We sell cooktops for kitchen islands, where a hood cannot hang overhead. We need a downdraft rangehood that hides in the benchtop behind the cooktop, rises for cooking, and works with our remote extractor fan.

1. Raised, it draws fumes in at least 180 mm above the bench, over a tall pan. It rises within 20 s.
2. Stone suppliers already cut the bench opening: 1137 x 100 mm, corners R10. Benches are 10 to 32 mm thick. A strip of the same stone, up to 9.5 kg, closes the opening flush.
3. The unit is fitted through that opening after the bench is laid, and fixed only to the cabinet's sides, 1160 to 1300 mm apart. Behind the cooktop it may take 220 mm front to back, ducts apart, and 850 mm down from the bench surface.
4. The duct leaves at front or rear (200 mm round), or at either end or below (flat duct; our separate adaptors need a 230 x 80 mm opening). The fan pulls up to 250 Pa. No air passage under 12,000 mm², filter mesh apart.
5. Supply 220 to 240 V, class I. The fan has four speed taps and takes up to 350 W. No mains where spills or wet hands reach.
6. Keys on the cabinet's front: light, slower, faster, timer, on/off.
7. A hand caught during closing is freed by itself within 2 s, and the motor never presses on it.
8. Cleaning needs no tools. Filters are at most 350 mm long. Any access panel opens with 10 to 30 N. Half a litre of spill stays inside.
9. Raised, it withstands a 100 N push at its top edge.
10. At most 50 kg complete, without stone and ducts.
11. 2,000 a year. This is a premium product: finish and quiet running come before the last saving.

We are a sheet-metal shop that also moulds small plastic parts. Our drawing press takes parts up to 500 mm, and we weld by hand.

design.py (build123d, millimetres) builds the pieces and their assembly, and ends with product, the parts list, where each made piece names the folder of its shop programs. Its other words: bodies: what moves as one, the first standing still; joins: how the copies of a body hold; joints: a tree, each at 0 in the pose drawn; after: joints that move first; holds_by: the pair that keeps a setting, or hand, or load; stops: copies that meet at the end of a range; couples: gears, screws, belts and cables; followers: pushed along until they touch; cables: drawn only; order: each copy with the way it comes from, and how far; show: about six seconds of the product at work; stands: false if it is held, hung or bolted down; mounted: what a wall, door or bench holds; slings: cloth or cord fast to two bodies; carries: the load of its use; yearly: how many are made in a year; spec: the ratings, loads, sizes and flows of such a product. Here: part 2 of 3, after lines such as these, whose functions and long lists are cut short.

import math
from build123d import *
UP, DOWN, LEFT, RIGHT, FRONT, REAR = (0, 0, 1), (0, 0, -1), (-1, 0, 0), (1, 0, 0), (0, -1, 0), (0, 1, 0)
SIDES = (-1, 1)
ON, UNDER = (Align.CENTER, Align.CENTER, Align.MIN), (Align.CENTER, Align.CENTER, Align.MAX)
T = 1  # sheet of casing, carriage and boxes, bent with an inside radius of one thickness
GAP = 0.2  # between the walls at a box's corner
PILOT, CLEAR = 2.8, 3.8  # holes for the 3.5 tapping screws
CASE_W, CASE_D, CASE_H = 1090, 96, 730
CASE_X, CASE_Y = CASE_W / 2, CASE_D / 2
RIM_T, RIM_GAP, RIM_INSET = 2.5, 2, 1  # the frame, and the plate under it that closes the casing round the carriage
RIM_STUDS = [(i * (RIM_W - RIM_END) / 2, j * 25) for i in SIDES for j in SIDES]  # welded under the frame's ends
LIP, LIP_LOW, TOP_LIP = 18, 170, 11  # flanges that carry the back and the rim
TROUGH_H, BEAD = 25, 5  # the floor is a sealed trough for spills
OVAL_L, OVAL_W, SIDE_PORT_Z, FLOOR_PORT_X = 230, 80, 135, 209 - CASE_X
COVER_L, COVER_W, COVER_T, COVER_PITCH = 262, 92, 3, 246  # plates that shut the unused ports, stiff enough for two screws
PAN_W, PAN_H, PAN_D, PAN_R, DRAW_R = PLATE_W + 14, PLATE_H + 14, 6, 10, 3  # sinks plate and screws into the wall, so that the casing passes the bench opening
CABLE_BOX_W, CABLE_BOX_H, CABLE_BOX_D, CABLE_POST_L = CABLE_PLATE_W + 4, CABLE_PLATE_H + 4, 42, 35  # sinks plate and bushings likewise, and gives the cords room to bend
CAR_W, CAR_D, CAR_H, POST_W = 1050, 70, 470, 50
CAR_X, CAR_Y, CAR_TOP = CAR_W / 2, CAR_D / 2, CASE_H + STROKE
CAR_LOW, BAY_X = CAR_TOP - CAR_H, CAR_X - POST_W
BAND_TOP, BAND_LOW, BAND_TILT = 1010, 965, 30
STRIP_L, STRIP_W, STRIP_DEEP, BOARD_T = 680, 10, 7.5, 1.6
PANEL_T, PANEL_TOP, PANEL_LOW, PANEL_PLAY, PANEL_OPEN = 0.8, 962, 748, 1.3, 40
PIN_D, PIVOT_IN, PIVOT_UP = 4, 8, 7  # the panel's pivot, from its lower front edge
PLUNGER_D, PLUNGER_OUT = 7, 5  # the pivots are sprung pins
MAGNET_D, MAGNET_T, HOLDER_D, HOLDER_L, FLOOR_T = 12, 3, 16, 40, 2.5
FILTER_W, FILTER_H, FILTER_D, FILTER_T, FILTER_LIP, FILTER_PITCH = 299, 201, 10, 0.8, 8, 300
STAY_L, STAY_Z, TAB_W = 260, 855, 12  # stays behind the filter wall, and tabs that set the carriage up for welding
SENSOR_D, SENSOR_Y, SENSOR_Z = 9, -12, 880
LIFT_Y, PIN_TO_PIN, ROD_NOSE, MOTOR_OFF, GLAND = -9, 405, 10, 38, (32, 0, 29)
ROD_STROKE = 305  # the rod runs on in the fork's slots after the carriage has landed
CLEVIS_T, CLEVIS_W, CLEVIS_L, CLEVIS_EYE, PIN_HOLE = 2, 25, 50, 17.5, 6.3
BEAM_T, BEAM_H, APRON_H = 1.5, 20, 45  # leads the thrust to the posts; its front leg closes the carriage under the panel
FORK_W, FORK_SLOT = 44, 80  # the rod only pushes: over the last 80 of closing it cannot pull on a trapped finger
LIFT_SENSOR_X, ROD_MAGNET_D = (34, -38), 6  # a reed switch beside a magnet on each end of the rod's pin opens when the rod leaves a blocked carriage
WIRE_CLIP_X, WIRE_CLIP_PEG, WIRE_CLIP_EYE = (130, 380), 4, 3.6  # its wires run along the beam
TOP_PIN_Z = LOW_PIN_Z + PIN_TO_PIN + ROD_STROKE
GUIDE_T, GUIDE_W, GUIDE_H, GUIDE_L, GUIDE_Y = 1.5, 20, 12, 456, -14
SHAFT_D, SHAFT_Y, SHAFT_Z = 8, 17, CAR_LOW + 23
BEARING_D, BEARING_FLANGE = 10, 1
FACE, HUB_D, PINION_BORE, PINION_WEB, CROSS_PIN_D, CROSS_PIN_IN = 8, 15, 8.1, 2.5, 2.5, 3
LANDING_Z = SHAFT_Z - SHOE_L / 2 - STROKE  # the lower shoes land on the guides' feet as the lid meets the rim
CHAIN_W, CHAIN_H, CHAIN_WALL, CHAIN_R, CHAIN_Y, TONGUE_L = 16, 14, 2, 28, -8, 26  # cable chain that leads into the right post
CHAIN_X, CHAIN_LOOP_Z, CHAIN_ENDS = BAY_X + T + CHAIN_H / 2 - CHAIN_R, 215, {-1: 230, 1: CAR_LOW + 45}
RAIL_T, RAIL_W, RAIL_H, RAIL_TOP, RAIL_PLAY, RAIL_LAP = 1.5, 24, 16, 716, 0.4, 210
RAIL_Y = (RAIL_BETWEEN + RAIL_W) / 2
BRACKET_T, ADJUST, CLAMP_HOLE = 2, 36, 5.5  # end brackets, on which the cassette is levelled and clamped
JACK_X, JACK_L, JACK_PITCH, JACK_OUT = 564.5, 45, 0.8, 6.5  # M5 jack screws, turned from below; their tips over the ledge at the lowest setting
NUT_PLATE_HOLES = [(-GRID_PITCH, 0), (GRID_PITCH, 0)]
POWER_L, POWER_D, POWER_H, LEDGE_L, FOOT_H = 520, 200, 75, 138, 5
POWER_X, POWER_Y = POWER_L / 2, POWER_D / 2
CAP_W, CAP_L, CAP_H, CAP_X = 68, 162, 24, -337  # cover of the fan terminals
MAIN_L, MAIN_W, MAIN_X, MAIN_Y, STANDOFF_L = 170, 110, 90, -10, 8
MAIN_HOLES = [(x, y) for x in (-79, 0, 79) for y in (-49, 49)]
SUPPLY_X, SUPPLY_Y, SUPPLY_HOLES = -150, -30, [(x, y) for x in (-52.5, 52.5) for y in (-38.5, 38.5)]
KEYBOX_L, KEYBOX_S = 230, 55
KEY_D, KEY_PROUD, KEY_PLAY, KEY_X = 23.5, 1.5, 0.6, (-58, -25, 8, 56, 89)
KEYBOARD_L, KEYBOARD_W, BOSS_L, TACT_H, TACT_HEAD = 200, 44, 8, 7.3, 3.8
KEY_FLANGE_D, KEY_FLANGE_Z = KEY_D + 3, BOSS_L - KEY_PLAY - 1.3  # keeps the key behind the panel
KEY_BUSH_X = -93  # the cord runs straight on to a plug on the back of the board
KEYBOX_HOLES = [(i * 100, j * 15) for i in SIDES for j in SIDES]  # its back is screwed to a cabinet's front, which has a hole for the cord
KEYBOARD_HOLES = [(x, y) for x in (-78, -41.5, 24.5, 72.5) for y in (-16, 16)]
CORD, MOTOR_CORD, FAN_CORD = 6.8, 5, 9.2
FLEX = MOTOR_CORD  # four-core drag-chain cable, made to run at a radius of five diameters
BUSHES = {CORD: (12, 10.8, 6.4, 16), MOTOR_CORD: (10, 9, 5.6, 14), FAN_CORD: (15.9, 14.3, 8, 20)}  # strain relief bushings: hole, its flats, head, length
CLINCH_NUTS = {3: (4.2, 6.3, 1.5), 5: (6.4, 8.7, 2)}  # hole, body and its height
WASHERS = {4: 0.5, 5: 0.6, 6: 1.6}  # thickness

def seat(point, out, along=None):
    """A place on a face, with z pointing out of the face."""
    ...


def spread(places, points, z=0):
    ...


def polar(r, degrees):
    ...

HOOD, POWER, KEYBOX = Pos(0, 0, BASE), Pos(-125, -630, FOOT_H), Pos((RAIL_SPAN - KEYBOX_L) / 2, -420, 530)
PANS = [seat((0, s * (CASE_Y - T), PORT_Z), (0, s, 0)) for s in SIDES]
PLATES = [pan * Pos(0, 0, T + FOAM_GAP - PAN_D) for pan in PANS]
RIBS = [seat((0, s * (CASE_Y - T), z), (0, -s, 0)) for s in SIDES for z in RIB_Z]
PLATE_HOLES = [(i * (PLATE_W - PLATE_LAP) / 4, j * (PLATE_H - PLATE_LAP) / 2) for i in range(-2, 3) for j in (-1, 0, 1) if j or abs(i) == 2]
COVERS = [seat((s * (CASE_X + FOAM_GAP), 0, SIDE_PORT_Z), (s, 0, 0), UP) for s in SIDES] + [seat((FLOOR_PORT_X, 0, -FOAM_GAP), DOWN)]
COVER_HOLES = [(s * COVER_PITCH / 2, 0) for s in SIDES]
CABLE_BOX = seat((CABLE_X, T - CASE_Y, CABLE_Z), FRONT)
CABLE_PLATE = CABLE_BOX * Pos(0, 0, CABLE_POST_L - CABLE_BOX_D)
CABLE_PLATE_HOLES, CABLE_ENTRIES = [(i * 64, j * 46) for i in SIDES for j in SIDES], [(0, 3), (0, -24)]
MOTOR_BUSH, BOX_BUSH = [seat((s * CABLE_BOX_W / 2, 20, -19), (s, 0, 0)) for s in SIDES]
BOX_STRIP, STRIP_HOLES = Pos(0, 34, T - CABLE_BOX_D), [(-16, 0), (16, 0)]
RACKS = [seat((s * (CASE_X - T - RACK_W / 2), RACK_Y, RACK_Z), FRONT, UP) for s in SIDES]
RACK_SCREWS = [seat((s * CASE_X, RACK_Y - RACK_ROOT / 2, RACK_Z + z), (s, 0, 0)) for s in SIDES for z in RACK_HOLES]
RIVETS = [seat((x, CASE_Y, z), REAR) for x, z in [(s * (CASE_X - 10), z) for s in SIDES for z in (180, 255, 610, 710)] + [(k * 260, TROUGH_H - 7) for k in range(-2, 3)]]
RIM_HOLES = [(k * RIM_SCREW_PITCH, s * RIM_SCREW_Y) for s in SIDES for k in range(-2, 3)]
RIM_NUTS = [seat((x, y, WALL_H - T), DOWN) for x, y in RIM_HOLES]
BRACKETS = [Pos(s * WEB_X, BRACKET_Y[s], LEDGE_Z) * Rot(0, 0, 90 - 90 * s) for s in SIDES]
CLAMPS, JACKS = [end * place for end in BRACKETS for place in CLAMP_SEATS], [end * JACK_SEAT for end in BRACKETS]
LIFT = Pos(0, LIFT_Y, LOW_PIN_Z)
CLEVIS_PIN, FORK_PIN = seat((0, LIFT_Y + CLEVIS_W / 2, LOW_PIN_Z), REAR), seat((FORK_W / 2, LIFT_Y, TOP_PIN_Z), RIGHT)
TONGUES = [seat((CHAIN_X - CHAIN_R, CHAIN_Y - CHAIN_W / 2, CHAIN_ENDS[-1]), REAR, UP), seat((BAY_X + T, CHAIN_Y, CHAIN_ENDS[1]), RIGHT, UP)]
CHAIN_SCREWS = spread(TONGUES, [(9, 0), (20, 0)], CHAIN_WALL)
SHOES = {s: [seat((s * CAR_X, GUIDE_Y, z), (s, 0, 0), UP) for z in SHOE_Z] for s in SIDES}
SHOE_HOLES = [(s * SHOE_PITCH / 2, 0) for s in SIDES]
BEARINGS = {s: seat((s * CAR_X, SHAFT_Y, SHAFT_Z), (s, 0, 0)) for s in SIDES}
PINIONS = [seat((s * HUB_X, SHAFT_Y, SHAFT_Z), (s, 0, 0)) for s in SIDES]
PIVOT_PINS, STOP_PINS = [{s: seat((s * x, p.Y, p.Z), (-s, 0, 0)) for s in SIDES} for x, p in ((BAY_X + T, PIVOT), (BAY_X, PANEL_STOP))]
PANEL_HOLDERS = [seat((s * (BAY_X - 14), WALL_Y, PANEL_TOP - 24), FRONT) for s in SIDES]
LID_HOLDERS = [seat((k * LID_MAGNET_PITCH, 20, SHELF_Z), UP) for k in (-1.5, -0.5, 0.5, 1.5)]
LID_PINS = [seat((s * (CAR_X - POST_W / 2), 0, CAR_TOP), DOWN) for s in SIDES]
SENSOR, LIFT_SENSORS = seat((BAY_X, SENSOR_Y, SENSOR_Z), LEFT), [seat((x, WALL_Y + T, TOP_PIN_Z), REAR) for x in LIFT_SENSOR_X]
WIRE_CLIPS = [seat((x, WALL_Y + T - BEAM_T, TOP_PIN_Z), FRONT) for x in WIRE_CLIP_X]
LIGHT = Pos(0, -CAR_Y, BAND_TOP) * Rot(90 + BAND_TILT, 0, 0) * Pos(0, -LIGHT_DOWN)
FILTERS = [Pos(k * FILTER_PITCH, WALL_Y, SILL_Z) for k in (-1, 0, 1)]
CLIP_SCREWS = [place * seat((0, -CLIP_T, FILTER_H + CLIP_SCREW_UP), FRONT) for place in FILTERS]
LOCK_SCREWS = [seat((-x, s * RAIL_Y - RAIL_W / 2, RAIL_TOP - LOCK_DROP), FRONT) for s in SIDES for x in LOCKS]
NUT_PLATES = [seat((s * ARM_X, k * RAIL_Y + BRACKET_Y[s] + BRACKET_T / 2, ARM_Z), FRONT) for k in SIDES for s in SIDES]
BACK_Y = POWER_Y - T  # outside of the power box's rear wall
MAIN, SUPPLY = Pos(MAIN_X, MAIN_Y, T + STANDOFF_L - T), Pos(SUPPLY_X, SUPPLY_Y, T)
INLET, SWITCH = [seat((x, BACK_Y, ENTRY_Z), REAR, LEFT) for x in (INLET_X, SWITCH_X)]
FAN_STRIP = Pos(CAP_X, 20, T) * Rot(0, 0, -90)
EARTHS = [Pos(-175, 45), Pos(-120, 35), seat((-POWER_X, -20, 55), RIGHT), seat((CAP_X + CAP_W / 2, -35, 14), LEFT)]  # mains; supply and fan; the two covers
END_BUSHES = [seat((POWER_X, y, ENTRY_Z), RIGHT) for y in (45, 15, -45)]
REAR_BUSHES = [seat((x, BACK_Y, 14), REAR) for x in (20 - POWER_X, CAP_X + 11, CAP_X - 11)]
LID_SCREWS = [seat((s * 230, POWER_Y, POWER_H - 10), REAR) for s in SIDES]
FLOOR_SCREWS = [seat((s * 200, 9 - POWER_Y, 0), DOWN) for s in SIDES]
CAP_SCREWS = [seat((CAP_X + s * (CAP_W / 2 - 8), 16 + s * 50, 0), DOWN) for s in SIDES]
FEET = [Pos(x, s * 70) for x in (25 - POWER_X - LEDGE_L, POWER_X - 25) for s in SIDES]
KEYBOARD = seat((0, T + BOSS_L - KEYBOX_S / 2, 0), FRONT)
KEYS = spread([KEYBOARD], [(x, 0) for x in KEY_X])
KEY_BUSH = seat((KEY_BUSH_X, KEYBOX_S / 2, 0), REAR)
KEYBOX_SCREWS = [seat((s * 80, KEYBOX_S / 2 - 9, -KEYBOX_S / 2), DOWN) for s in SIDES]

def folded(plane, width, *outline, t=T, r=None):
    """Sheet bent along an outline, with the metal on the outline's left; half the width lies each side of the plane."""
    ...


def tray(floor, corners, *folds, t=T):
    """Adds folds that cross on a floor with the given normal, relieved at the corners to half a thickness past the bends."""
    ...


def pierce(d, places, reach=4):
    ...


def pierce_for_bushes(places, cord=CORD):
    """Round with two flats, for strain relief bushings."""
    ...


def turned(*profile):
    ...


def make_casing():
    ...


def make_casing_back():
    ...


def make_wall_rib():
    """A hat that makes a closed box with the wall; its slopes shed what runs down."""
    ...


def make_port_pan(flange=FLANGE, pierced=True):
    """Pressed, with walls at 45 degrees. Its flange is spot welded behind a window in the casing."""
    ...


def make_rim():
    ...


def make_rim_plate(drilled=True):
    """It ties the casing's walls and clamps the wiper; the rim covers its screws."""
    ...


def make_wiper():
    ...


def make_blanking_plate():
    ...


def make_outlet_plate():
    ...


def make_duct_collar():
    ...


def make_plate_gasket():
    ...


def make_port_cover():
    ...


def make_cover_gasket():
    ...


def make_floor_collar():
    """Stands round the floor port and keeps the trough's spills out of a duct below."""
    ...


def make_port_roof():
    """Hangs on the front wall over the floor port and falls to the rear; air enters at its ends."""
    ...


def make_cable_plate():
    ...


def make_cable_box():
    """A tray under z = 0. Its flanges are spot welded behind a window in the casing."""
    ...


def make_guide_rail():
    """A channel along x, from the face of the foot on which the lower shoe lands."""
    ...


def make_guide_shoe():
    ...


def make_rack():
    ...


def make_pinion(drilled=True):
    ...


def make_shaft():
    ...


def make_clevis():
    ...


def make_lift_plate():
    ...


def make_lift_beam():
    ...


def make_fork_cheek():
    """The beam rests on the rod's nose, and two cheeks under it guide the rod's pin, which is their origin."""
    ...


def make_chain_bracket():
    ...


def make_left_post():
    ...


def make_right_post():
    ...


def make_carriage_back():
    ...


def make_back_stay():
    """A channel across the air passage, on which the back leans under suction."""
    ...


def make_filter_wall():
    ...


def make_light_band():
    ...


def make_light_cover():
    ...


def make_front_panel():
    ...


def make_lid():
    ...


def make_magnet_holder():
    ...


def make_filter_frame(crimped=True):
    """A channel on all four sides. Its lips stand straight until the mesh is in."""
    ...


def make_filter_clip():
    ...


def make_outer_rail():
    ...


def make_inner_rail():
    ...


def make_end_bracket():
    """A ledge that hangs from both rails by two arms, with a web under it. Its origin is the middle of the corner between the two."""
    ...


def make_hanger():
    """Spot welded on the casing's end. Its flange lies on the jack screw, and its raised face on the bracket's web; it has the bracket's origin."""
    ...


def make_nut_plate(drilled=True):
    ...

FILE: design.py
# Power box
def make_power_base():
    x, y, high, flat = POWER_X, BACK_Y, POWER_H - T - 2 * GAP, BACK_Y - 2.5 * T
    with BuildPart() as base:
        with Locations((-x - LEDGE_L, -POWER_Y)):
            Box(POWER_L + LEDGE_L - 2.5 * T, POWER_Y + flat, T, align=Align.MIN)
        fillet(base.edges().filter_by(Axis.Z).group_by(Axis.X)[0], 2)
        tray(UP, [(x, y, 0)],
             folded(Plane.YZ, POWER_L - 2 * (T + GAP), (flat, 0), (y, 0), (y, high)),
             folded(Plane.XZ.offset(T / 2), POWER_D - T - 2 * (T + 2 * GAP), (0, 0), (x, 0), (x, high)))
        add(folded(Plane.YZ.offset(CAP_X), CAP_W, (flat, 0), (y, 0), (y, T + CAP_H)))
        with Locations(INLET):
            Box(27.5, 32, 4, mode=Mode.SUBTRACT)  # IEC 60320 C14 inlet with fuse
        with BuildSketch(seat((60, y, 32), REAR)):  # vents
            with GridLocations(12, 0, 12, 1):
                SlotOverall(36, 3, rotation=90)
        extrude(amount=-T, mode=Mode.SUBTRACT)
        pierce(19.2, [SWITCH])
        pierce_for_bushes(END_BUSHES)
        pierce_for_bushes(REAR_BUSHES, FAN_CORD)
        pierce(4.2, spread([MAIN], MAIN_HOLES, -STANDOFF_L))
        pierce(3.5, spread([SUPPLY], SUPPLY_HOLES))
        pierce(4, EARTHS[:2])
        pierce(1.7, spread([FAN_STRIP], STRIP_HOLES))
        pierce(PILOT, LID_SCREWS)
        pierce(CLEAR, FLOOR_SCREWS + CAP_SCREWS)
    return base.part

def make_power_cover():
    x, y, top = POWER_X, POWER_Y, POWER_H
    with BuildPart() as cover:
        tray(UP, [(-x, s * y, top) for s in SIDES],
             folded(Plane.YZ.offset((T + GAP) / 2), POWER_L - T - GAP, (y, top - 16), (y, top), (-y, top), (-y, 3.5 * T)),
             folded(Plane.YZ, POWER_L - 8, (-y, top / 2), (-y, T), (16 - y, T)),
             folded(Plane.XZ, POWER_D - 2 * (T + GAP), (0, top), (-x, top), (-x, T)))
        pierce(CLEAR, LID_SCREWS)
        pierce(PILOT, FLOOR_SCREWS)
        pierce(4, [EARTHS[2]])
    return cover.part


def make_terminal_cover():
    x, top, rear = CAP_W / 2, T + CAP_H, BACK_Y - 2 * T
    front = rear - CAP_L
    with BuildPart() as cover:
        tray(UP, [(s * x, front, top) for s in SIDES],
             folded(Plane.XZ.offset(-(rear + front + T + GAP) / 2), CAP_L - T - GAP, (x - 14, T), (x, T), (x, top), (-x, top), (-x, T), (14 - x, T)),
             folded(Plane.YZ, CAP_W - 2 * (T + GAP), (0, top), (front, top), (front, T)))
        pierce(PILOT, [Pos(-CAP_X, 0) * place for place in CAP_SCREWS])
        pierce(4, [Pos(-CAP_X, 0) * EARTHS[3]])
    return cover.part


def circuit_board(length, width, holes):
    with BuildPart() as board:
        Box(length, width, BOARD_T, align=ON)
        if holes:
            pierce(3.5, holes)
    return board.part


def make_main_board():
    return circuit_board(MAIN_L, MAIN_W, MAIN_HOLES)


def make_key_board():
    return circuit_board(KEYBOARD_L, KEYBOARD_W, KEYBOARD_HOLES)


def make_light_strip():
    return circuit_board(STRIP_L, STRIP_W, [])


# Key box
def make_key_panel():
    s = KEYBOX_S / 2
    with BuildPart() as panel:
        add(folded(Plane.YZ, KEYBOX_L, (s, s), (-s, s), (-s, -s), (s, -s)))
        pierce(KEY_D + 2 * KEY_PLAY, [key * Pos(0, 0, BOSS_L) for key in KEYS])
        pierce(CLEAR, KEYBOX_SCREWS)
    return panel.part


def make_key_box_back():
    x, s, play = KEYBOX_L / 2, KEYBOX_S / 2, 2 * GAP
    with BuildPart() as back:
        add(folded(Plane.XY, KEYBOX_S - 2 * (T + play), (x, T + play - s), (x, s), (-x, s), (-x, T + play - s)))
        with Locations((0, s, T - s)):
            Box(KEYBOX_L - 16, 4, 5 * T, mode=Mode.SUBTRACT)
        add(folded(Plane.YZ, KEYBOX_L - 20, (s - 15, T - s), (s, T - s), (s, 0)))
        pierce(PILOT, KEYBOX_SCREWS)
        pierce_for_bushes([KEY_BUSH])
        pierce(4.5, spread([seat((0, s, 0), REAR)], KEYBOX_HOLES))
    return back.part

def make_key():
    r, top, flange, wall = KEY_D / 2, BOSS_L + T + KEY_PROUD, BOSS_L - KEY_PLAY, 1.8
    with BuildPart() as key:
        add(turned((0, TACT_H - 2.5), (3.6, TACT_H - 2.5), (3.7, top - wall), (r - 1.6, top - wall), (r - 1.5, KEY_FLANGE_Z),
                   (KEY_FLANGE_D / 2, KEY_FLANGE_Z), (KEY_FLANGE_D / 2, flange), (r, flange), (r - 0.05, top), (0, top)))
        fillet(key.edges().sort_by(Axis.Z)[-1], 0.6)
        with Locations((0, 0, TACT_H)):
            Box(TACT_HEAD + 0.3, TACT_HEAD + 0.3, 3, align=UNDER, mode=Mode.SUBTRACT)
            Cylinder(1.7, top - wall - TACT_H, align=ON, mode=Mode.SUBTRACT)
            with PolarLocations(TACT_HEAD / 2 + 0.55, 4):  # crush ribs grip the switch's square head
                Cylinder(0.6, 2.5, align=UNDER)
    return key.part


# Bought parts
def make_screw(d, length, head, high, point):
    with BuildPart() as screw:
        add(turned((0, -length), (d / 2 - min(point, 0.4 * d), -length), (d / 2, point - length), (d / 2, 0), (head / 2, 0), (head / 2, 0.45 * high), (0.32 * head, high), (0, high)))
        with BuildSketch(Plane.XY.offset(high)):  # cross recess
            Rectangle(head / 2, d / 5)
            Rectangle(d / 5, head / 2)
        extrude(amount=-high / 2, mode=Mode.SUBTRACT)
    return screw.part


def make_tapping_screw(d=3.5, length=9.5):
    return make_screw(d, length, 1.9 * d, 0.83 * d, 0.8 * d)


def make_pan_screw(d, length):
    return make_screw(d, length, *{3: (5.6, 2.4), 4: (8, 3.1), 5: (9.5, 3.7)}[d], 0.12 * d)


def make_sleeve(d, bore, length):
    with BuildPart() as sleeve:
        Cylinder(d / 2, length, align=ON)
        if bore:
            Hole(bore / 2)
    return sleeve.part


def make_washer(d):
    return make_sleeve(2 * d, d + (0.3 if d < 6 else 0.4), WASHERS[d])


def make_clinch_nut(d):
    hole, body, high = CLINCH_NUTS[d]
    return turned((d / 2, -0.9), (hole / 2, -0.9), (hole / 2, 0), (body / 2, 0), (body / 2, high), (d / 2, high))


def socketed(blank, flats, top, deep):
    with BuildPart() as screw:
        add(blank)
        with BuildSketch(Plane.XY.offset(top)):
            RegularPolygon(flats / 2, 6, major_radius=False)
        extrude(amount=-deep, mode=Mode.SUBTRACT)
    return screw.part


def make_rim_screw():
    return socketed(turned((0, -6), (1.2, -6), (1.5, -5.7), (1.5, -1.86), (3.36, 0), (0, 0)), 2, 0, 1.1)


def make_hex_screw(d, length, flats, high):
    with BuildPart() as screw:
        with BuildSketch():
            RegularPolygon(flats / 2, 6, major_radius=False)
        extrude(amount=high)
        Cylinder(d / 2, length, align=UNDER)
        chamfer(screw.edges().sort_by(Axis.Z)[0], 0.12 * d)
    return screw.part


def make_rivet():
    grip = -2 * T
    return turned((0, grip - 4.5), (1.5, grip - 4.5), (1.7, grip - 3.2), (2.3, grip - 1.3), (2.3, grip - 0.6), (1.6, grip), (1.6, 0), (3.35, 0), (3.35, 0.45), (2.1, 1.1), (1, 1.3), (0, 1.3))

def make_floor_seal():
    """A bead along one end of the floor and up both its corners."""
    inside = CASE_D - 3 * T
    with BuildPart() as bead:
        Box(BEAD, inside, TROUGH_H - T, align=ON)
        fillet(bead.edges().filter_by(Axis.X).group_by(Axis.Z)[0], T)
        with Locations((0, 0, BEAD)):
            Box(BEAD, inside - 2 * BEAD, TROUGH_H, align=ON, mode=Mode.SUBTRACT)
    return bead.part


def make_corner_seal():
    """A fillet in the rear corner, from the trough up to the end wall's lip."""
    with BuildPart() as bead:
        with BuildSketch():
            Polygon((0, 0), (BEAD, 0), (0, BEAD), align=None)
        extrude(amount=LIP_LOW - TROUGH_H)
    return bead.part


def make_cable_chain():
    """Each end has a tongue for two screws."""
    with BuildPart() as chain:
        with BuildLine(Plane.XZ.offset(-CHAIN_Y)):
            CenterArc((CHAIN_X, CHAIN_LOOP_Z), CHAIN_R, 180, 180)
            for s in SIDES:
                Line((CHAIN_X + s * CHAIN_R, CHAIN_LOOP_Z), (CHAIN_X + s * CHAIN_R, CHAIN_ENDS[s]))
        with BuildSketch(Plane((CHAIN_X - CHAIN_R, CHAIN_Y, CHAIN_ENDS[-1]))):
            Rectangle(CHAIN_H, CHAIN_W)
            Rectangle(CHAIN_H - 2 * CHAIN_WALL, CHAIN_W - 2 * CHAIN_WALL, mode=Mode.SUBTRACT)
        sweep()
        with Locations(*TONGUES), Locations((TONGUE_L / 2, 0)):
            Box(TONGUE_L, CHAIN_H, CHAIN_WALL, align=ON)
        pierce(CLEAR, CHAIN_SCREWS)
    return chain.part


def make_nut(d, flats, high):
    with BuildPart() as nut:
        with BuildSketch():
            RegularPolygon(flats / 2, 6, major_radius=False)
            Circle(d / 2, mode=Mode.SUBTRACT)
        extrude(amount=high)
    return nut.part


def make_flange_nut():
    with BuildPart() as nut:
        add(make_nut(4, 7, 4.6))
        add(turned((2, 0), (5, 0), (5, 0.8), (3.4, 1.5), (2, 1.5)))
    return nut.part


def make_actuator_housing():
    with BuildPart() as housing:
        with BuildSketch(Plane.XY.offset(14)):  # gearbox
            with Locations((-MOTOR_OFF / 2, 0)):
                SlotCenterToCenter(MOTOR_OFF, 44)
        extrude(amount=30)
        with Locations(seat(GLAND, LEFT)):
            Cylinder(5, 12, align=ON)
        with Locations((-MOTOR_OFF, 0)):
            add(turned((0, 44), (17, 44), (17, 99), (14, 102), (0, 102)))  # motor
        tube = PIN_TO_PIN - 17
        add(turned((10.15, 44), (16.5, 44), (16.5, tube - 14), (18, tube - 14), (18, tube), (10.15, tube)))
        Box(20, 20, 14, align=ON)
        Cylinder(10, 20, rotation=(90, 0, 0))
        pierce(6.4, [Rot(90, 0, 0)], 10)
    return housing.part


def make_actuator_rod():
    with BuildPart() as rod:
        add(turned((0, 44), (10, 44), (10, PIN_TO_PIN + ROD_NOSE - 2), (8, PIN_TO_PIN + ROD_NOSE), (0, PIN_TO_PIN + ROD_NOSE)))
        pierce(6.4, [seat((0, 0, PIN_TO_PIN), RIGHT)], 10)
    return rod.part


SPLIT_PINS = {length: seat((0, 0, 3.2 - length), REAR) for length in (30, 50)}  # the cross holes of ISO 2341 B 6 mm pins


def make_clevis_pin(length):
    with BuildPart() as pin:
        add(turned((0, -length), (2.2, -length), (3, 2 - length), (3, 0), (5, 0), (5, 1), (4, 2), (0, 2)))
        pierce(1.6, [SPLIT_PINS[length]])
    return pin.part


def make_split_pin():
    with BuildPart() as pin:
        Cylinder(0.7, 7.4)
        with Locations((0, 0, 4.7)):
            Torus(1, 0.4, rotation=(90, 0, 0))
        with Locations((0, 0, -3.7)):
            Box(10, 1.35, 0.7)  # the opened legs
    return pin.part


def make_bush(cord=CORD):
    hole, flats, head, length = BUSHES[cord]
    r, bore = hole / 2, cord / 2
    with BuildPart() as bush:
        add(turned((bore, head - length), (r - 0.9, head - length), (r + 0.5, -T - 0.1), (r - 0.1, -T - 0.1), (r - 0.1, 0), (bore, 0)))
        Box(24, flats - 0.2, 24, mode=Mode.INTERSECT)
        add(turned((bore, 0), (r + 1.5, 0), (r + 1.5, head - 0.8), (r + 0.7, head), (bore, head)))
        Box(24, flats + 2.4, 24, mode=Mode.INTERSECT)
    return bush.part


def make_clip_bearing():
    r, bore = BEARING_D / 2, SHAFT_D / 2 + 0.05
    return turned((bore, -5), (r - 0.2, -5), (r + 0.4, -T - 0.1), (r, -T - 0.1), (r, 0), (r + 2, 0), (r + 2, BEARING_FLANGE), (bore, BEARING_FLANGE))


def make_plunger():
    r, bore, floor, face = PLUNGER_D / 2, PIN_D / 2 + 0.05, -6 - PLUNGER_OUT, T + 0.7
    return turned((0, -16), (r, -16), (r, -4), (r + 0.4, -0.1), (r, -0.1), (r, T), (r + 1.5, T), (r + 1.5, face), (bore, face), (bore, floor), (0, floor))


def make_pivot_pin():
    r, tip = PIN_D / 2, T + PLUNGER_OUT
    return turned((0, -6), (r, -6), (r, tip - 0.8), (r - 0.8, tip), (0, tip))


def make_sensor(t=T):
    r = SENSOR_D / 2
    return turned((0, -20), (r, -20), (r, -5), (r + 0.5, -t - 0.1), (r, -t - 0.1), (r, 0), (r + 1, 0), (r + 1, 1), (0, 1))


def make_wire_clip():
    r, eye = WIRE_CLIP_PEG / 2, seat((0, 0, WIRE_CLIP_EYE), RIGHT)
    with BuildPart() as clip:
        add(turned((0, -5), (r - 0.4, -5), (r + 0.5, -BEAM_T - 0.1), (r, -BEAM_T - 0.1), (r, 0), (r + 2, 0), (r + 2, 1), (0, 1)))
        with Locations(eye):
            Cylinder(3.2, 3.5)
        pierce(4.4, [eye])
    return clip.part


def make_filter_mesh():
    cells = [place * RegularPolygon(8.2, 6).wire() for place in HexLocations(8, 19, 11)]
    face = Face(Rectangle(FILTER_W - 4 * FILTER_T, FILTER_H - 4 * FILTER_T).wire(), cells)
    return Solid.extrude(face, (0, 0, FILTER_D - 2 * FILTER_T))


POLES, POLE_PITCH, POLE_Z, POLE_L = 6, 8, 3.4, 16.5


def make_terminal_strip():
    with BuildPart() as strip:
        Box(POLES * POLE_PITCH - 1, POLE_L, 6.4, align=ON)
        with GridLocations(POLE_PITCH, 8.4, POLES, 2):
            Cylinder(3, 13, align=ON)
        pierce(2.8, [seat(((k + 0.5 - POLES / 2) * POLE_PITCH, 0, POLE_Z), REAR) for k in range(POLES)], POLE_L)
        pierce(2.7, STRIP_HOLES, 7)
    return strip.part


SUPPLY_TERMINALS = [(56, 9.5 * k - 40.75, 19.5) for k in range(7)]  # live, neutral, earth, two minus, two plus


def make_supply():
    with BuildPart() as supply:
        Box(129, 97, 1.5, align=ON)
        with Locations((-8.5, 0)):
            Box(112, 97, 30, align=ON)
        with Locations((55, -12.25)):
            Box(15, 68, 17, align=ON)
        with Locations(*SUPPLY_TERMINALS):
            Cylinder(3.3, 2.5, align=UNDER)
        pierce(3, SUPPLY_HOLES, 3)
        with Locations(SUPPLY_HOLES[-1]):
            add(make_sleeve(6, 3, 3))
    return supply.part


INLET_TABS = [(-7, 3, -32), (7, 3, -32), (0, 7, -32)]  # live, neutral, earth


def make_inlet():
    with BuildPart() as inlet:
        with BuildSketch():
            RectangleRounded(31, 36, 2)
        extrude(amount=3)
        Box(27.1, 31.6, 24, align=UNDER)
        with BuildSketch(Plane.XY.offset(3)):
            Polygon((-12.3, -3.3), (12.3, -3.3), (12.3, 8.3), (7.3, 13.3), (-7.3, 13.3), (-12.3, 8.3), align=None)
        extrude(amount=-16.5, mode=Mode.SUBTRACT)
        with Locations(*INLET_TABS):
            Box(0.8, 4, 33, align=ON)
        with BuildSketch(Plane.XZ):  # snaps
            Polygon((13, -8), (14.75, -T - 0.1), (13, -T - 0.1), align=None)
            mirror(about=Plane.YZ)
        extrude(amount=4, both=True)
    return inlet.part


SWITCH_TABS = [(-4.75, 0, -37), (4.75, 0, -37)]


def make_switch_body():
    with BuildPart() as body:
        add(turned((0, -30), (8.5, -30), (8.5, -16), (9.5, -16), (9.5, 0), (11, 0), (11, 1.2), (10.2, 2), (7.35, 2), (7.35, -3), (0, -3)))
        with Locations(*SWITCH_TABS):
            Box(0.5, 2.8, 7, align=ON)
    return body.part


def make_ring_terminal():
    with BuildPart() as terminal:
        add(make_sleeve(8, 4.3, 0.75))
        with Locations((5.5, 0)):
            Box(5, 2.8, 0.75, align=ON)
        with Locations((12, 0, 2.15)):
            Cylinder(2.15, 10, rotation=(0, 90, 0))
    return terminal.part


def make_tact_body():
    with BuildPart() as body:
        Box(12, 12, 3.5, align=ON)
        pierce(7, [(0, 0, 3.5)], 1.1)
    return body.part


def make_tact_button():
    with BuildPart() as button:
        with Locations((0, 0, 2.7)):
            Cylinder(3.4, 1.6, align=ON)
            Box(TACT_HEAD, TACT_HEAD, TACT_H - 2.7, align=ON)
    return button.part


if __name__ == "__main__":
    screw, short_screw, strip_screw = make_tapping_screw(), make_tapping_screw(length=6.5), make_tapping_screw(2.2)
    bush, strip, washer, holders = make_bush(), make_terminal_strip(), make_washer(4), PANEL_HOLDERS + LID_HOLDERS
    weld_pin = turned((0, 0), (2.75, 0), (2.75, 1), (PIN_D / 2, 1), (PIN_D / 2, 9.6), (1.6, 10), (0, 10))
    weld_stud, studs = turned((0, 0), (2.75, 0), (2.75, 1), (2, 1), (2, 9.6), (1.6, 10), (0, 10)), [seat((x, y, CASE_H - RIM_T), DOWN) for x, y in RIM_STUDS]

    def copies(piece, places, on=HOOD):
        return [on * place * piece for place in places]

    def lifted(places, z):
        return [place * Pos(0, 0, z) for place in places]

    def flipped(places, z=0):
        return [place * Pos(0, 0, z) * Rot(180, 0, 0) for place in places]

    def both_ends(x, z, ys=(0, 0)):
        return [Pos(s * x, y, z) * Rot(0, 0, 90 - 90 * s) for s, y in zip(SIDES, ys)]

    rails, m3_nut, m3_screw = [Pos(0, s * RAIL_Y, RAIL_TOP) for s in SIDES], make_clinch_nut(3), make_pan_screw(3, 5)
    assembly = Compound(children=[
        HOOD * make_casing(),  # Casing-1
        HOOD * make_casing_back(),  # Casing back-1
        *copies(make_rivet(), RIVETS),  # Back rivet
        *copies(make_wall_rib(), RIBS),  # Wall rib
        HOOD * Pos(FLOOR_PORT_X, 0, T) * make_floor_collar(),  # Floor collar-1
        HOOD * Pos(FLOOR_PORT_X, 0, 0) * make_port_roof(),  # Port roof-1
        *copies(make_floor_seal(), both_ends(CASE_X - T - BEAD / 2, T, [-T / 2] * 2)),  # Floor seal
        *copies(make_corner_seal(), [Pos(s * (CASE_X - T), CASE_Y - T, TROUGH_H) * Rot(0, 0, 225 - 45 * s) for s in SIDES]),  # Corner seal
        *copies(make_hanger(), BRACKETS),  # Hanger
        *copies(make_clinch_nut(5), flipped(CLAMPS, -BRACKET_T)),  # Clamp nut
        HOOD * Pos(0, 0, CASE_H) * make_rim(),  # Rim-1
        *copies(weld_stud, studs),  # Rim stud
        *copies(make_flange_nut(), lifted(studs, RIM_T)),  # Stud nut
        HOOD * Pos(0, 0, CASE_H - RIM_T) * make_rim_plate(),  # Rim plate-1
        HOOD * Pos(0, 0, CASE_H - 2 * RIM_T) * make_wiper(),  # Wiper-1
        *copies(m3_nut, RIM_NUTS),  # Rim nut
        *copies(make_rim_screw(), [Pos(x, y, CASE_H - RIM_T - 0.04) for x, y in RIM_HOLES]),  # Rim screw
        *copies(make_port_pan(), PANS),  # Port pan
        *copies(m3_nut, flipped(spread(PANS, PLATE_HOLES), -PAN_D)),  # Plate nut
        HOOD * PLATES[0] * make_outlet_plate(),  # Outlet plate-1
        HOOD * PLATES[0] * make_duct_collar(),  # Duct collar-1
        HOOD * PLATES[1] * make_blanking_plate(),  # Blanking plate-1
        *copies(make_plate_gasket(), PLATES),  # Plate gasket
        *copies(m3_screw, spread(PLATES, PLATE_HOLES, T)),  # Plate screw
        *copies(make_port_cover(), COVERS),  # Port cover
        *copies(make_cover_gasket(), COVERS),  # Cover gasket
        *copies(screw, spread(COVERS, COVER_HOLES, COVER_T)),  # Cover screw
        HOOD * CABLE_PLATE * make_cable_plate(),  # Cable plate-1
        *copies(m3_screw, spread([CABLE_PLATE], CABLE_PLATE_HOLES, T)),  # Cable plate screw
        *copies(make_sleeve(4.2, 3, CABLE_POST_L), spread([CABLE_PLATE], CABLE_PLATE_HOLES, -CABLE_POST_L)),  # Cable plate post
        *copies(bush, spread([CABLE_PLATE], CABLE_ENTRIES, T)),  # Plate bushing
        HOOD * CABLE_BOX * make_cable_box(),  # Cable box-1
        HOOD * CABLE_BOX * BOX_BUSH * make_bush(FLEX),  # Box bushing-1
        HOOD * CABLE_BOX * MOTOR_BUSH * make_bush(MOTOR_CORD),  # Motor bushing-1
        HOOD * CABLE_BOX * BOX_STRIP * strip,  # Terminal strip-1
        POWER * FAN_STRIP * strip,  # Terminal strip-2
        *copies(strip_screw, spread([HOOD * CABLE_BOX * BOX_STRIP, POWER * FAN_STRIP], STRIP_HOLES, 6.4), Pos()),  # Strip screw
        *copies(make_guide_rail(), [seat((s * (CASE_X - T), GUIDE_Y, LANDING_Z), (-s, 0, 0), UP) for s in SIDES]),  # Guide rail
        *copies(make_rack(), RACKS),  # Rack
        *copies(screw, RACK_SCREWS),  # Rack screw
        HOOD * LIFT * make_actuator_housing(),  # Actuator housing-1
        HOOD * LIFT * Pos(0, 0, ROD_STROKE) * make_actuator_rod(),  # Actuator rod-1
        HOOD * Pos(0, 0, T) * make_lift_plate(),  # Lift plate-1
        HOOD * LIFT * Pos(0, 0, -CLEVIS_EYE) * make_clevis(),  # Clevis-1
        HOOD * make_lift_beam(),  # Lift beam-1
        *copies(make_fork_cheek(), both_ends(0, TOP_PIN_Z, [LIFT_Y] * 2)),  # Fork cheek
        HOOD * CLEVIS_PIN * make_clevis_pin(30),  # Clevis pin-1
        HOOD * FORK_PIN * make_clevis_pin(50),  # Fork pin-1
        *copies(make_sleeve(12, 6.4, 10), [seat((s * 10, LIFT_Y, TOP_PIN_Z), (s, 0, 0)) for s in SIDES]),  # Fork spacer
        HOOD * FORK_PIN * Pos(0, 0, -FORK_W - WASHERS[6]) * make_washer(6),  # Fork washer-1

        *copies(make_split_pin(), [CLEVIS_PIN * SPLIT_PINS[30], FORK_PIN * SPLIT_PINS[50]]),  # Split pin
        HOOD * make_cable_chain(),  # Cable chain-1
        HOOD * make_chain_bracket(),  # Chain bracket-1
        *copies(screw, CHAIN_SCREWS),  # Chain screw
        HOOD * make_left_post(),  # Left post-1
        HOOD * make_right_post(),  # Right post-1
        HOOD * make_carriage_back(),  # Carriage back-1
        *copies(make_back_stay(), [Pos(s * FILTER_PITCH / 2, 0, STAY_Z) for s in SIDES]),  # Back stay
        HOOD * make_filter_wall(),  # Filter wall-1
        HOOD * make_light_band(),  # Light band-1
        *copies(make_guide_shoe(), SHOES[-1] + SHOES[1]),  # Guide shoe
        *copies(screw, spread(SHOES[-1] + SHOES[1], SHOE_HOLES, FLOOR_T)),  # Shoe screw
        *copies(make_clip_bearing(), BEARINGS.values()),  # Shaft bearing
        HOOD * Pos(0, SHAFT_Y, SHAFT_Z) * make_shaft(),  # Shaft-1
        *copies(make_pinion(), PINIONS),  # Pinion
        *copies(make_sleeve(CROSS_PIN_D, 1.5, 16), [place * seat((-8, 0, CROSS_PIN_IN), RIGHT) for place in PINIONS]),  # Cross pin
        HOOD * LIGHT * make_light_cover(),  # Light cover-1
        HOOD * LIGHT * Pos(0, 0, -STRIP_DEEP - BOARD_T) * make_light_strip(),  # Light strip-1
        HOOD * SENSOR * make_sensor(),  # Panel sensor-1
        *copies(make_sensor(BEAM_T), LIFT_SENSORS),  # Lift sensor
        *copies(make_sleeve(ROD_MAGNET_D, 0, MAGNET_T), [FORK_PIN * Pos(0, 0, 2), FORK_PIN * Pos(0, 0, -50 - MAGNET_T)]),  # Rod magnet
        *copies(make_wire_clip(), WIRE_CLIPS),  # Wire clip

        *copies(make_magnet_holder(), holders),  # Magnet holder
        *copies(screw, lifted(holders, FLOOR_T)),  # Holder screw
        *copies(make_sleeve(MAGNET_D, 0, MAGNET_T), lifted(holders, HOLDER_L - MAGNET_T)),  # Magnet
        HOOD * seat((BAY_X - 12, PANEL_T - CAR_Y, SENSOR_Z), REAR) * make_sleeve(8, 0, 20),  # Sensor magnet-1
        *copies(make_plunger(), PIVOT_PINS.values()),  # Plunger
        *copies(make_pivot_pin(), PIVOT_PINS.values()),  # Pivot pin
        *copies(weld_pin, STOP_PINS.values()),  # Stop pin
        HOOD * make_front_panel(),  # Front panel-1
        *copies(make_filter_frame(), FILTERS),  # Filter frame
        *copies(make_filter_mesh(), [place * seat((0, -FILTER_T, FILTER_H / 2), FRONT) for place in FILTERS]),  # Filter mesh
        *copies(make_filter_clip(), lifted(FILTERS, FILTER_H)),  # Filter clip
        *copies(short_screw, CLIP_SCREWS),  # Clip screw
        HOOD * Pos(0, 0, CAR_TOP) * make_lid(),  # Lid-1
        *copies(weld_pin, LID_PINS),  # Lid pin
        *copies(make_outer_rail(), rails),  # Outer rail
        *copies(make_inner_rail(), rails),  # Inner rail
        *copies(make_tapping_screw(4.2), LOCK_SCREWS),  # Lock screw
        *copies(make_end_bracket(), BRACKETS),  # End bracket
        *copies(make_clinch_nut(5), JACKS),  # Jack nut
        *copies(make_pan_screw(5, JACK_L), flipped(JACKS, JACK_OUT - JACK_L)),  # Jack screw
        *copies(make_nut_plate(), NUT_PLATES),  # Nut plate
        *copies(make_pan_screw(4, 8), spread(NUT_PLATES, NUT_PLATE_HOLES, BRACKET_T + RAIL_T)),  # Bracket screw
        *copies(make_washer(5), lifted(CLAMPS, BRACKET_T)),  # Clamp washer
        *copies(make_hex_screw(5, 8, 8, 3.5), lifted(CLAMPS, BRACKET_T + WASHERS[5])),  # Clamp screw
        POWER * make_power_base(),  # Power base-1
        POWER * make_power_cover(),  # Power cover-1
        POWER * Pos(CAP_X, 0) * make_terminal_cover(),  # Terminal cover-1
        *copies(short_screw, LID_SCREWS + FLOOR_SCREWS + CAP_SCREWS, POWER),  # Box screw
        *copies(turned((0, -FOOT_H), (6.7, -FOOT_H), (8, 0), (0, 0)), FEET, POWER),  # Foot
        POWER * MAIN * make_main_board(),  # Main board-1
        *copies(make_sleeve(4.2, 3, STANDOFF_L), spread([MAIN], MAIN_HOLES, -STANDOFF_L), POWER),  # Standoff
        *copies(make_pan_screw(3, 6), spread([MAIN], MAIN_HOLES, BOARD_T), POWER),  # Board screw
        POWER * SUPPLY * make_supply(),  # Power supply-1
        *copies(make_pan_screw(3, 3), flipped(spread([SUPPLY], SUPPLY_HOLES), -T), POWER),  # Supply screw
        POWER * INLET * make_inlet(),  # Mains inlet-1
        POWER * SWITCH * make_switch_body(),  # Cut-off switch-1
        POWER * SWITCH * Pos(0, 0, -0.5) * make_sleeve(14.5, 0, 2.8),  # Cut-off button-1
        POWER * SWITCH * Pos(0, 0, -T - 3) * make_nut(19, 22, 3),  # Cut-off nut-1
        *copies(make_sleeve(4, 0, 8), EARTHS, POWER),  # Earth stud
        *copies(make_ring_terminal(), lifted(EARTHS, T), POWER),  # Earth terminal
        *copies(washer, lifted(EARTHS, T + 0.75), POWER),  # Earth washer
        *copies(make_nut(4, 7, 3.2), lifted(EARTHS, T + 0.75 + WASHERS[4]), POWER),  # Earth nut
        *copies(bush, END_BUSHES, POWER),  # Power bushing
        *copies(make_bush(FAN_CORD), REAR_BUSHES, POWER),  # Fan bushing
        KEYBOX * make_key_panel(),  # Key panel-1
        KEYBOX * make_key_box_back(),  # Key box back-1
        *copies(short_screw, KEYBOX_SCREWS, KEYBOX),  # Key box screw
        KEYBOX * KEY_BUSH * bush,  # Key bushing-1
        KEYBOX * KEYBOARD * Pos(0, 0, -BOARD_T) * make_key_board(),  # Key board-1
        *copies(turned((1.5, 0), (2.5, 0), (2.5, BOSS_L - 1), (3, BOSS_L - 1), (3, BOSS_L), (0, BOSS_L), (0, 6), (1.5, 6)), spread([KEYBOARD], KEYBOARD_HOLES), KEYBOX),  # Weld boss
        *copies(make_pan_screw(3, 6), flipped(spread([KEYBOARD], KEYBOARD_HOLES), -BOARD_T), KEYBOX),  # Key board screw
        *copies(make_tact_body(), KEYS, KEYBOX),  # Key switch
        *copies(make_tact_button(), KEYS, KEYBOX),  # Key switch button
        *copies(make_key(), KEYS, KEYBOX),  # Key
    ])


# The product
GALVANISED, PLAIN, STAINLESS, MAGNETIC = "galvanised steel DX51D", "steel DC01", "stainless steel 304", "stainless steel 430"
ACTUATOR = f"electric linear actuator 12 V, 500 N, 20 mm/s, stroke {ROD_STROKE}, IP65, self-locking, with end switches, eyes crossed"
CUT_OFF = "latching mains push switch with 19 mm barrel, 250 V 5 A"
POSTS = ["Left post-1", "Right post-1"]
PLUNGER = f"snap-in spring plunger for 1 mm sheet, pin {PIN_D}, stroke {PLUNGER_OUT}"
IN_STEAM = {"material": STAINLESS, "finish": "stainless steel"}
TACT = "key switch for boards, 12 x 12, with 3.8 square head, 2.6 N"


def made(material, finish, *names, **more):
    return {name: {"folder": name.lower().replace(" ", "_"), "material": material, "finish": finish, **more} for name in names}


def bought(what, *names, **more):
    return {name: {"bought": what, **more} for name in names}


def thread(male, d, pitch, z0, z1, x=0, y=0):
    return {"male": male, "d": d, "pitch": pitch, "from": [x, y, z0], "to": [x, y, z1]}


def named(name, last, first=1):
    return [f"{name}-{k}" for k in range(first, last + 1)]


def every(counts):
    return [copy for name, n in counts.items() for copy in named(name, n)]


def joined(kind, piece, others):
    return [[other, piece, kind] for other in others]


def paired(kind, these, those):
    return [[a, b, kind] for a, b in zip(these, those)]


def put(names, way=None, travel=30, **more):
    return {"put": [names] if isinstance(names, str) else names, **({"from": way, "travel": travel} if way else {}), **more}


def group(name, *steps):
    return {"group": name, "steps": list(steps)}


def earthing(k, way):
    return [put(f"Earth stud-{k}", [-v for v in way], 15), *[put(f"Earth {piece}-{k}", way, 12) for piece in ("terminal", "washer", "nut")]]


def at(place, *point):
    return [round(v, 2) for v in (place * Pos(*point)).position]


def cable(d, finish, *stations):
    """Stations are (body, point) or (body, point, direction); without a direction the cable sweeps on to its neighbours."""
    points = [Vector(s[1]) for s in stations]
    ways = [(b - a).normalized() for a, b in zip(points[:1] + points, points[1:] + points[-1:])]
    return {"d": d, "finish": finish, "through": [[s[0], list(s[1]), list(s[2]) if s[2:] else [round(v, 2) for v in way]] for s, way in zip(stations, ways)]}


def through(place, way, body="frame"):
    """A cable's two stations in a bushing: way is 1 on the way out of the wall and -1 on the way in."""
    out = (place * Pos(0, 0, way)).position - place.position
    return [(body, at(place, 0, 0, z), [round(v) for v in out]) for z in (-11, 8)[::way]]


def fixed(*points, body="frame"):
    return [(body, p) for p in points]


def pole(k, side, body):
    """An end of a pole of the terminal strip on that body."""
    place = {"cassette": HOOD * CABLE_BOX * BOX_STRIP, "frame": POWER * FAN_STRIP}[body]
    return body, at(place, (k + 0.5 - POLES / 2) * POLE_PITCH, side * POLE_L / 2, POLE_Z)


# Where the cables end on the boards
MAIN_PLUGS = {"supply": (-76, -20), "fan": (-44, 45), "motor": (76, 25), "light": (76, 0), "keys": (76, -28)}
KEY_PLUG, STRIP_PLUG = (KEY_BUSH_X, 0), (STRIP_L / 2 - 4, 0)
plug = {name: ("frame", at(POWER * MAIN, x, y, BOARD_T + 5)) for name, (x, y) in MAIN_PLUGS.items()}
entries = spread([HOOD * CABLE_PLATE], CABLE_ENTRIES, T)
inlet = [("frame", at(POWER * INLET, *p), FRONT) for p in INLET_TABS]
switch = [("frame", at(POWER * SWITCH, *p)) for p in SWITCH_TABS]
supply = [("frame", at(POWER * SUPPLY, *p), DOWN) for p in SUPPLY_TERMINALS]
earth = [("frame", at(POWER * stud, 17, 0, T + 2.15)) for stud in EARTHS]
chain = [("cassette", at(HOOD, CHAIN_X + x, CHAIN_Y, z), way) for x, z, way in (
    (-CHAIN_R, CHAIN_ENDS[-1] + 35, DOWN), (-CHAIN_R, CHAIN_LOOP_Z, DOWN), (0, CHAIN_LOOP_Z - CHAIN_R, RIGHT), (CHAIN_R, CHAIN_LOOP_Z, UP))]
flex = [*through(HOOD * CABLE_BOX * BOX_BUSH, 1, "cassette"), ("cassette", at(HOOD, 410, -14, 170)), ("cassette", at(HOOD, 385, -8, 265), UP), ("cassette", at(HOOD, 406, -8, 286), RIGHT), *chain,
        ("carriage", at(HOOD, CHAIN_X + CHAIN_R, CHAIN_Y, CHAIN_ENDS[1] + TONGUE_L), UP)]
in_post = BAY_X + POST_W / 2


def panel_lead(y):
    return [*[("carriage", at(HOOD, in_post + 10, SENSOR_Y + y, z), UP) for z in (790, SENSOR_Z - 20)], ("carriage", at(HOOD * SENSOR, y, 0, -20), LEFT)]


def switch_end(place, z):
    """The last two stations of a lead to a reed switch on the lift beam."""
    return [("carriage", at(HOOD * place, 14, -z, -32), LEFT), ("carriage", at(HOOD * place, 0, -z, -20), REAR)]


def lift_lead(z):
    """Round the post's rear edge, under the beam's leg and through the clips."""
    return [("carriage", at(HOOD, BAY_X, 20, TOP_PIN_Z - 22 + z), LEFT), ("carriage", at(HOOD, BAY_X - 40, -2, TOP_PIN_Z - 17 + z)),
            *[("carriage", at(HOOD * clip, 0, z, WIRE_CLIP_EYE), LEFT) for clip in WIRE_CLIPS[::-1]],
            *switch_end(LIFT_SENSORS[0], z)]


fan_lead = [*through(POWER * REAR_BUSHES[0], 1), *fixed(at(POWER, -POWER_X - 20, POWER_Y + 30, 8)), *through(POWER * REAR_BUSHES[1], -1)]

# A sheath ends at one terminal for all its cores; thin wires that share its bushing are cores inside it
cables = [
    # two cores to the actuator, and four to light and sensor; cassette and key box see only the isolated 12 V
    cable(CORD, "black rubber", (*pole(2, -1, "cassette"), DOWN), *through(entries[0], 1, "cassette"), *fixed((320, -135, 245), (305, -290, 219), (317, -440, 196), (277, -540, 135)),
          *through(POWER * END_BUSHES[0], -1), plug["motor"]),
    cable(CORD, "black rubber", (*pole(3, -1, "cassette"), DOWN), *through(entries[1], 1, "cassette"),
          *fixed((290, -100, 240), (298, -175, 218), (307, -292, 212), (320, -443, 189), (279, -545, 128)), *through(POWER * END_BUSHES[1], -1), plug["light"]),
    # seven cores to the key box
    cable(CORD, "black rubber", plug["keys"], *through(POWER * END_BUSHES[2], 1), *fixed((225, -675, 125), (295, -620, 235), (328, -510, 362), (335, -390, 453), (384, -345, 500)),
          *through(KEYBOX * KEY_BUSH, -1), ("frame", at(KEYBOX * KEYBOARD, *KEY_PLUG, -BOARD_T - 5), FRONT)),
    # the actuator's own lead
    cable(MOTOR_CORD, "black rubber", ("cassette", at(HOOD * LIFT, *GLAND), RIGHT), *fixed(at(HOOD, 120, -15, 60), at(HOOD, 200, -24, 120), body="cassette"),
          *through(HOOD * CABLE_BOX * MOTOR_BUSH, -1, "cassette"), pole(2, 1, "cassette")),
    # the carriage's flex runs in the cable chain, and is plugged into the light
    cable(FLEX, "black rubber", pole(3, 1, "cassette"), *flex, ("carriage", at(HOOD, in_post, 10, 720), UP), ("carriage", at(HOOD, in_post, 22, 985), UP),
          ("carriage", at(HOOD, BAY_X - 15, 20, 1008), LEFT), ("carriage", at(HOOD, 400, -5, 1003)), ("carriage", at(HOOD * LIGHT, *STRIP_PLUG, 2 - STRIP_DEEP), LEFT)),
    # all three reed switches lie in one loop, which feeds the lowering relay's coil: while it is open the carriage is not lowered, and one on its way down goes back up
    cable(1.6, "grey plastic", pole(4, 1, "cassette"), *flex, *panel_lead(-1.5)),
    cable(1.6, "grey plastic", *[(body, point, [-v for v in way]) for body, point, way in panel_lead(1.5)[::-1]], *lift_lead(1)),
    cable(1.6, "grey plastic", ("carriage", at(HOOD * LIFT_SENSORS[0], 0, 1, -20), FRONT), ("carriage", at(HOOD * LIFT_SENSORS[0], -14, -1, -32), LEFT), *switch_end(LIFT_SENSORS[1], 1)),
    cable(1.6, "grey plastic", pole(5, 1, "cassette"), *flex, *lift_lead(-1)[:-1], *switch_end(LIFT_SENSORS[1], -1)),
    # mains: inlet with a T4 A fuse, cut-off switch, supply, and on from its screw terminal to the fan relays
    cable(2.4, "brown plastic", inlet[0], *fixed(at(POWER, -160, 45, 45)), switch[0]),
    cable(2.4, "brown plastic", switch[1], *fixed(at(POWER, -100, -20, 55)), supply[0]),
    cable(2.4, "brown plastic", plug["fan"], *fixed(at(POWER, -10, 35, 55), at(POWER, -70, -50, 58)), supply[0]),
    cable(2.4, "blue plastic", inlet[1], *fixed(at(POWER, -130, -10, 55)), supply[1]),
    cable(2.4, "black plastic", plug["supply"], *fixed(at(POWER, -50, -38, 35)), supply[3]),
    cable(2.4, "red plastic", plug["supply"], *fixed(at(POWER, -50, -25, 35)), supply[5]),

    # the mains earth has the first stud to itself
    cable(2.4, "green plastic", inlet[2], *fixed(at(POWER, -150, 35, 25)), earth[0]),
    cable(2.4, "green plastic", earth[1], *fixed(at(POWER, -75, 20, 40)), supply[2]),
    cable(2.4, "green plastic", earth[2], *fixed(at(POWER, -235, 40, 60), at(POWER, -150, -30, 62)), supply[2]),
    cable(2.4, "green plastic", earth[3], *fixed(at(POWER, CAP_X + 18, -5, 10)), pole(5, 1, "frame")),
    # four speed taps, neutral and earth to the terminals of the remote fan
    cable(FAN_CORD, "black rubber", plug["fan"], *fixed(at(POWER, -100, 25, 15), at(POWER, -220, 35, 12)), *fan_lead, pole(3, 1, "frame")),
    cable(2.4, "blue plastic", (*supply[1][:2], UP), *fixed(at(POWER, -140, 10, 45), at(POWER, -228, 50, 22)), *fan_lead, pole(4, 1, "frame")),
    cable(2.4, "green plastic", earth[1], *fixed(at(POWER, -110, 58, 8), at(POWER, -228, 60, 10)), *fan_lead, pole(5, 1, "frame")),
]

ENDS = list(enumerate((LEFT, RIGHT), 1))
carriage_order = [
    group("beam", put("Lift beam-1"), put(named("Fork cheek", 2), DOWN)), put("@beam"), put("Filter wall-1", UP), put(named("Back stay", 2), REAR), put("Light band-1", FRONT, 60),
    group("left post", put("Left post-1"), put("Stop pin-1", RIGHT, 15)), put("@left post", LEFT, 40),
    group("right post", put("Right post-1"), put("Stop pin-2", LEFT, 15)), put("@right post", RIGHT, 40),
    put("Carriage back-1", REAR, 80),
    put(["Shaft bearing-1"] + named("Guide shoe", 2), LEFT), put(["Shaft bearing-2"] + named("Guide shoe", 4, 3), RIGHT),
    put(named("Shoe screw", 4), LEFT), put(named("Shoe screw", 8, 5), RIGHT),
    put("Shaft-1", RIGHT, 1100), put("Pinion-1", LEFT), put("Pinion-2", RIGHT), put(named("Cross pin", 2), REAR),
    put(["Plunger-1", "Pivot pin-1"], RIGHT), put(["Plunger-2", "Pivot pin-2"], LEFT),
    put("Panel sensor-1", LEFT), put("Cable chain-1", DOWN, 80), put(named("Chain screw", 4, 3), RIGHT, 70),
    group("light", put("Light cover-1"), put("Light strip-1", RIGHT, 700)), put("@light", [0, *polar(-1, BAND_TILT)]),
    put(named("Magnet holder", 2) + named("Filter clip", 3), FRONT, 60), put(named("Holder screw", 2) + named("Clip screw", 3), FRONT, 60), put(named("Magnet", 2), FRONT),
    put(named("Magnet holder", 6, 3), UP, 60), put(named("Holder screw", 6, 3), UP, 60), put(named("Magnet", 6, 3), UP),
    put(["Actuator housing-1", "Actuator rod-1"], DOWN, 120), put(named("Fork spacer", 2), DOWN, 100), put("Fork pin-1", path=[[55, 0, 0], [0, 0, -100], [0, -60, 0]]), put("Fork washer-1", LEFT), put("Split pin-2", in_place="opened"),
    put("Rod magnet-1", RIGHT), put("Rod magnet-2", LEFT), put(named("Lift sensor", 2), path=[[0, 22, 0], [0, 0, -60], [0, -90, 0]]), put(named("Wire clip", 2), path=[[0, -10, 0], [0, 0, -60], [0, -60, 0]]),
]
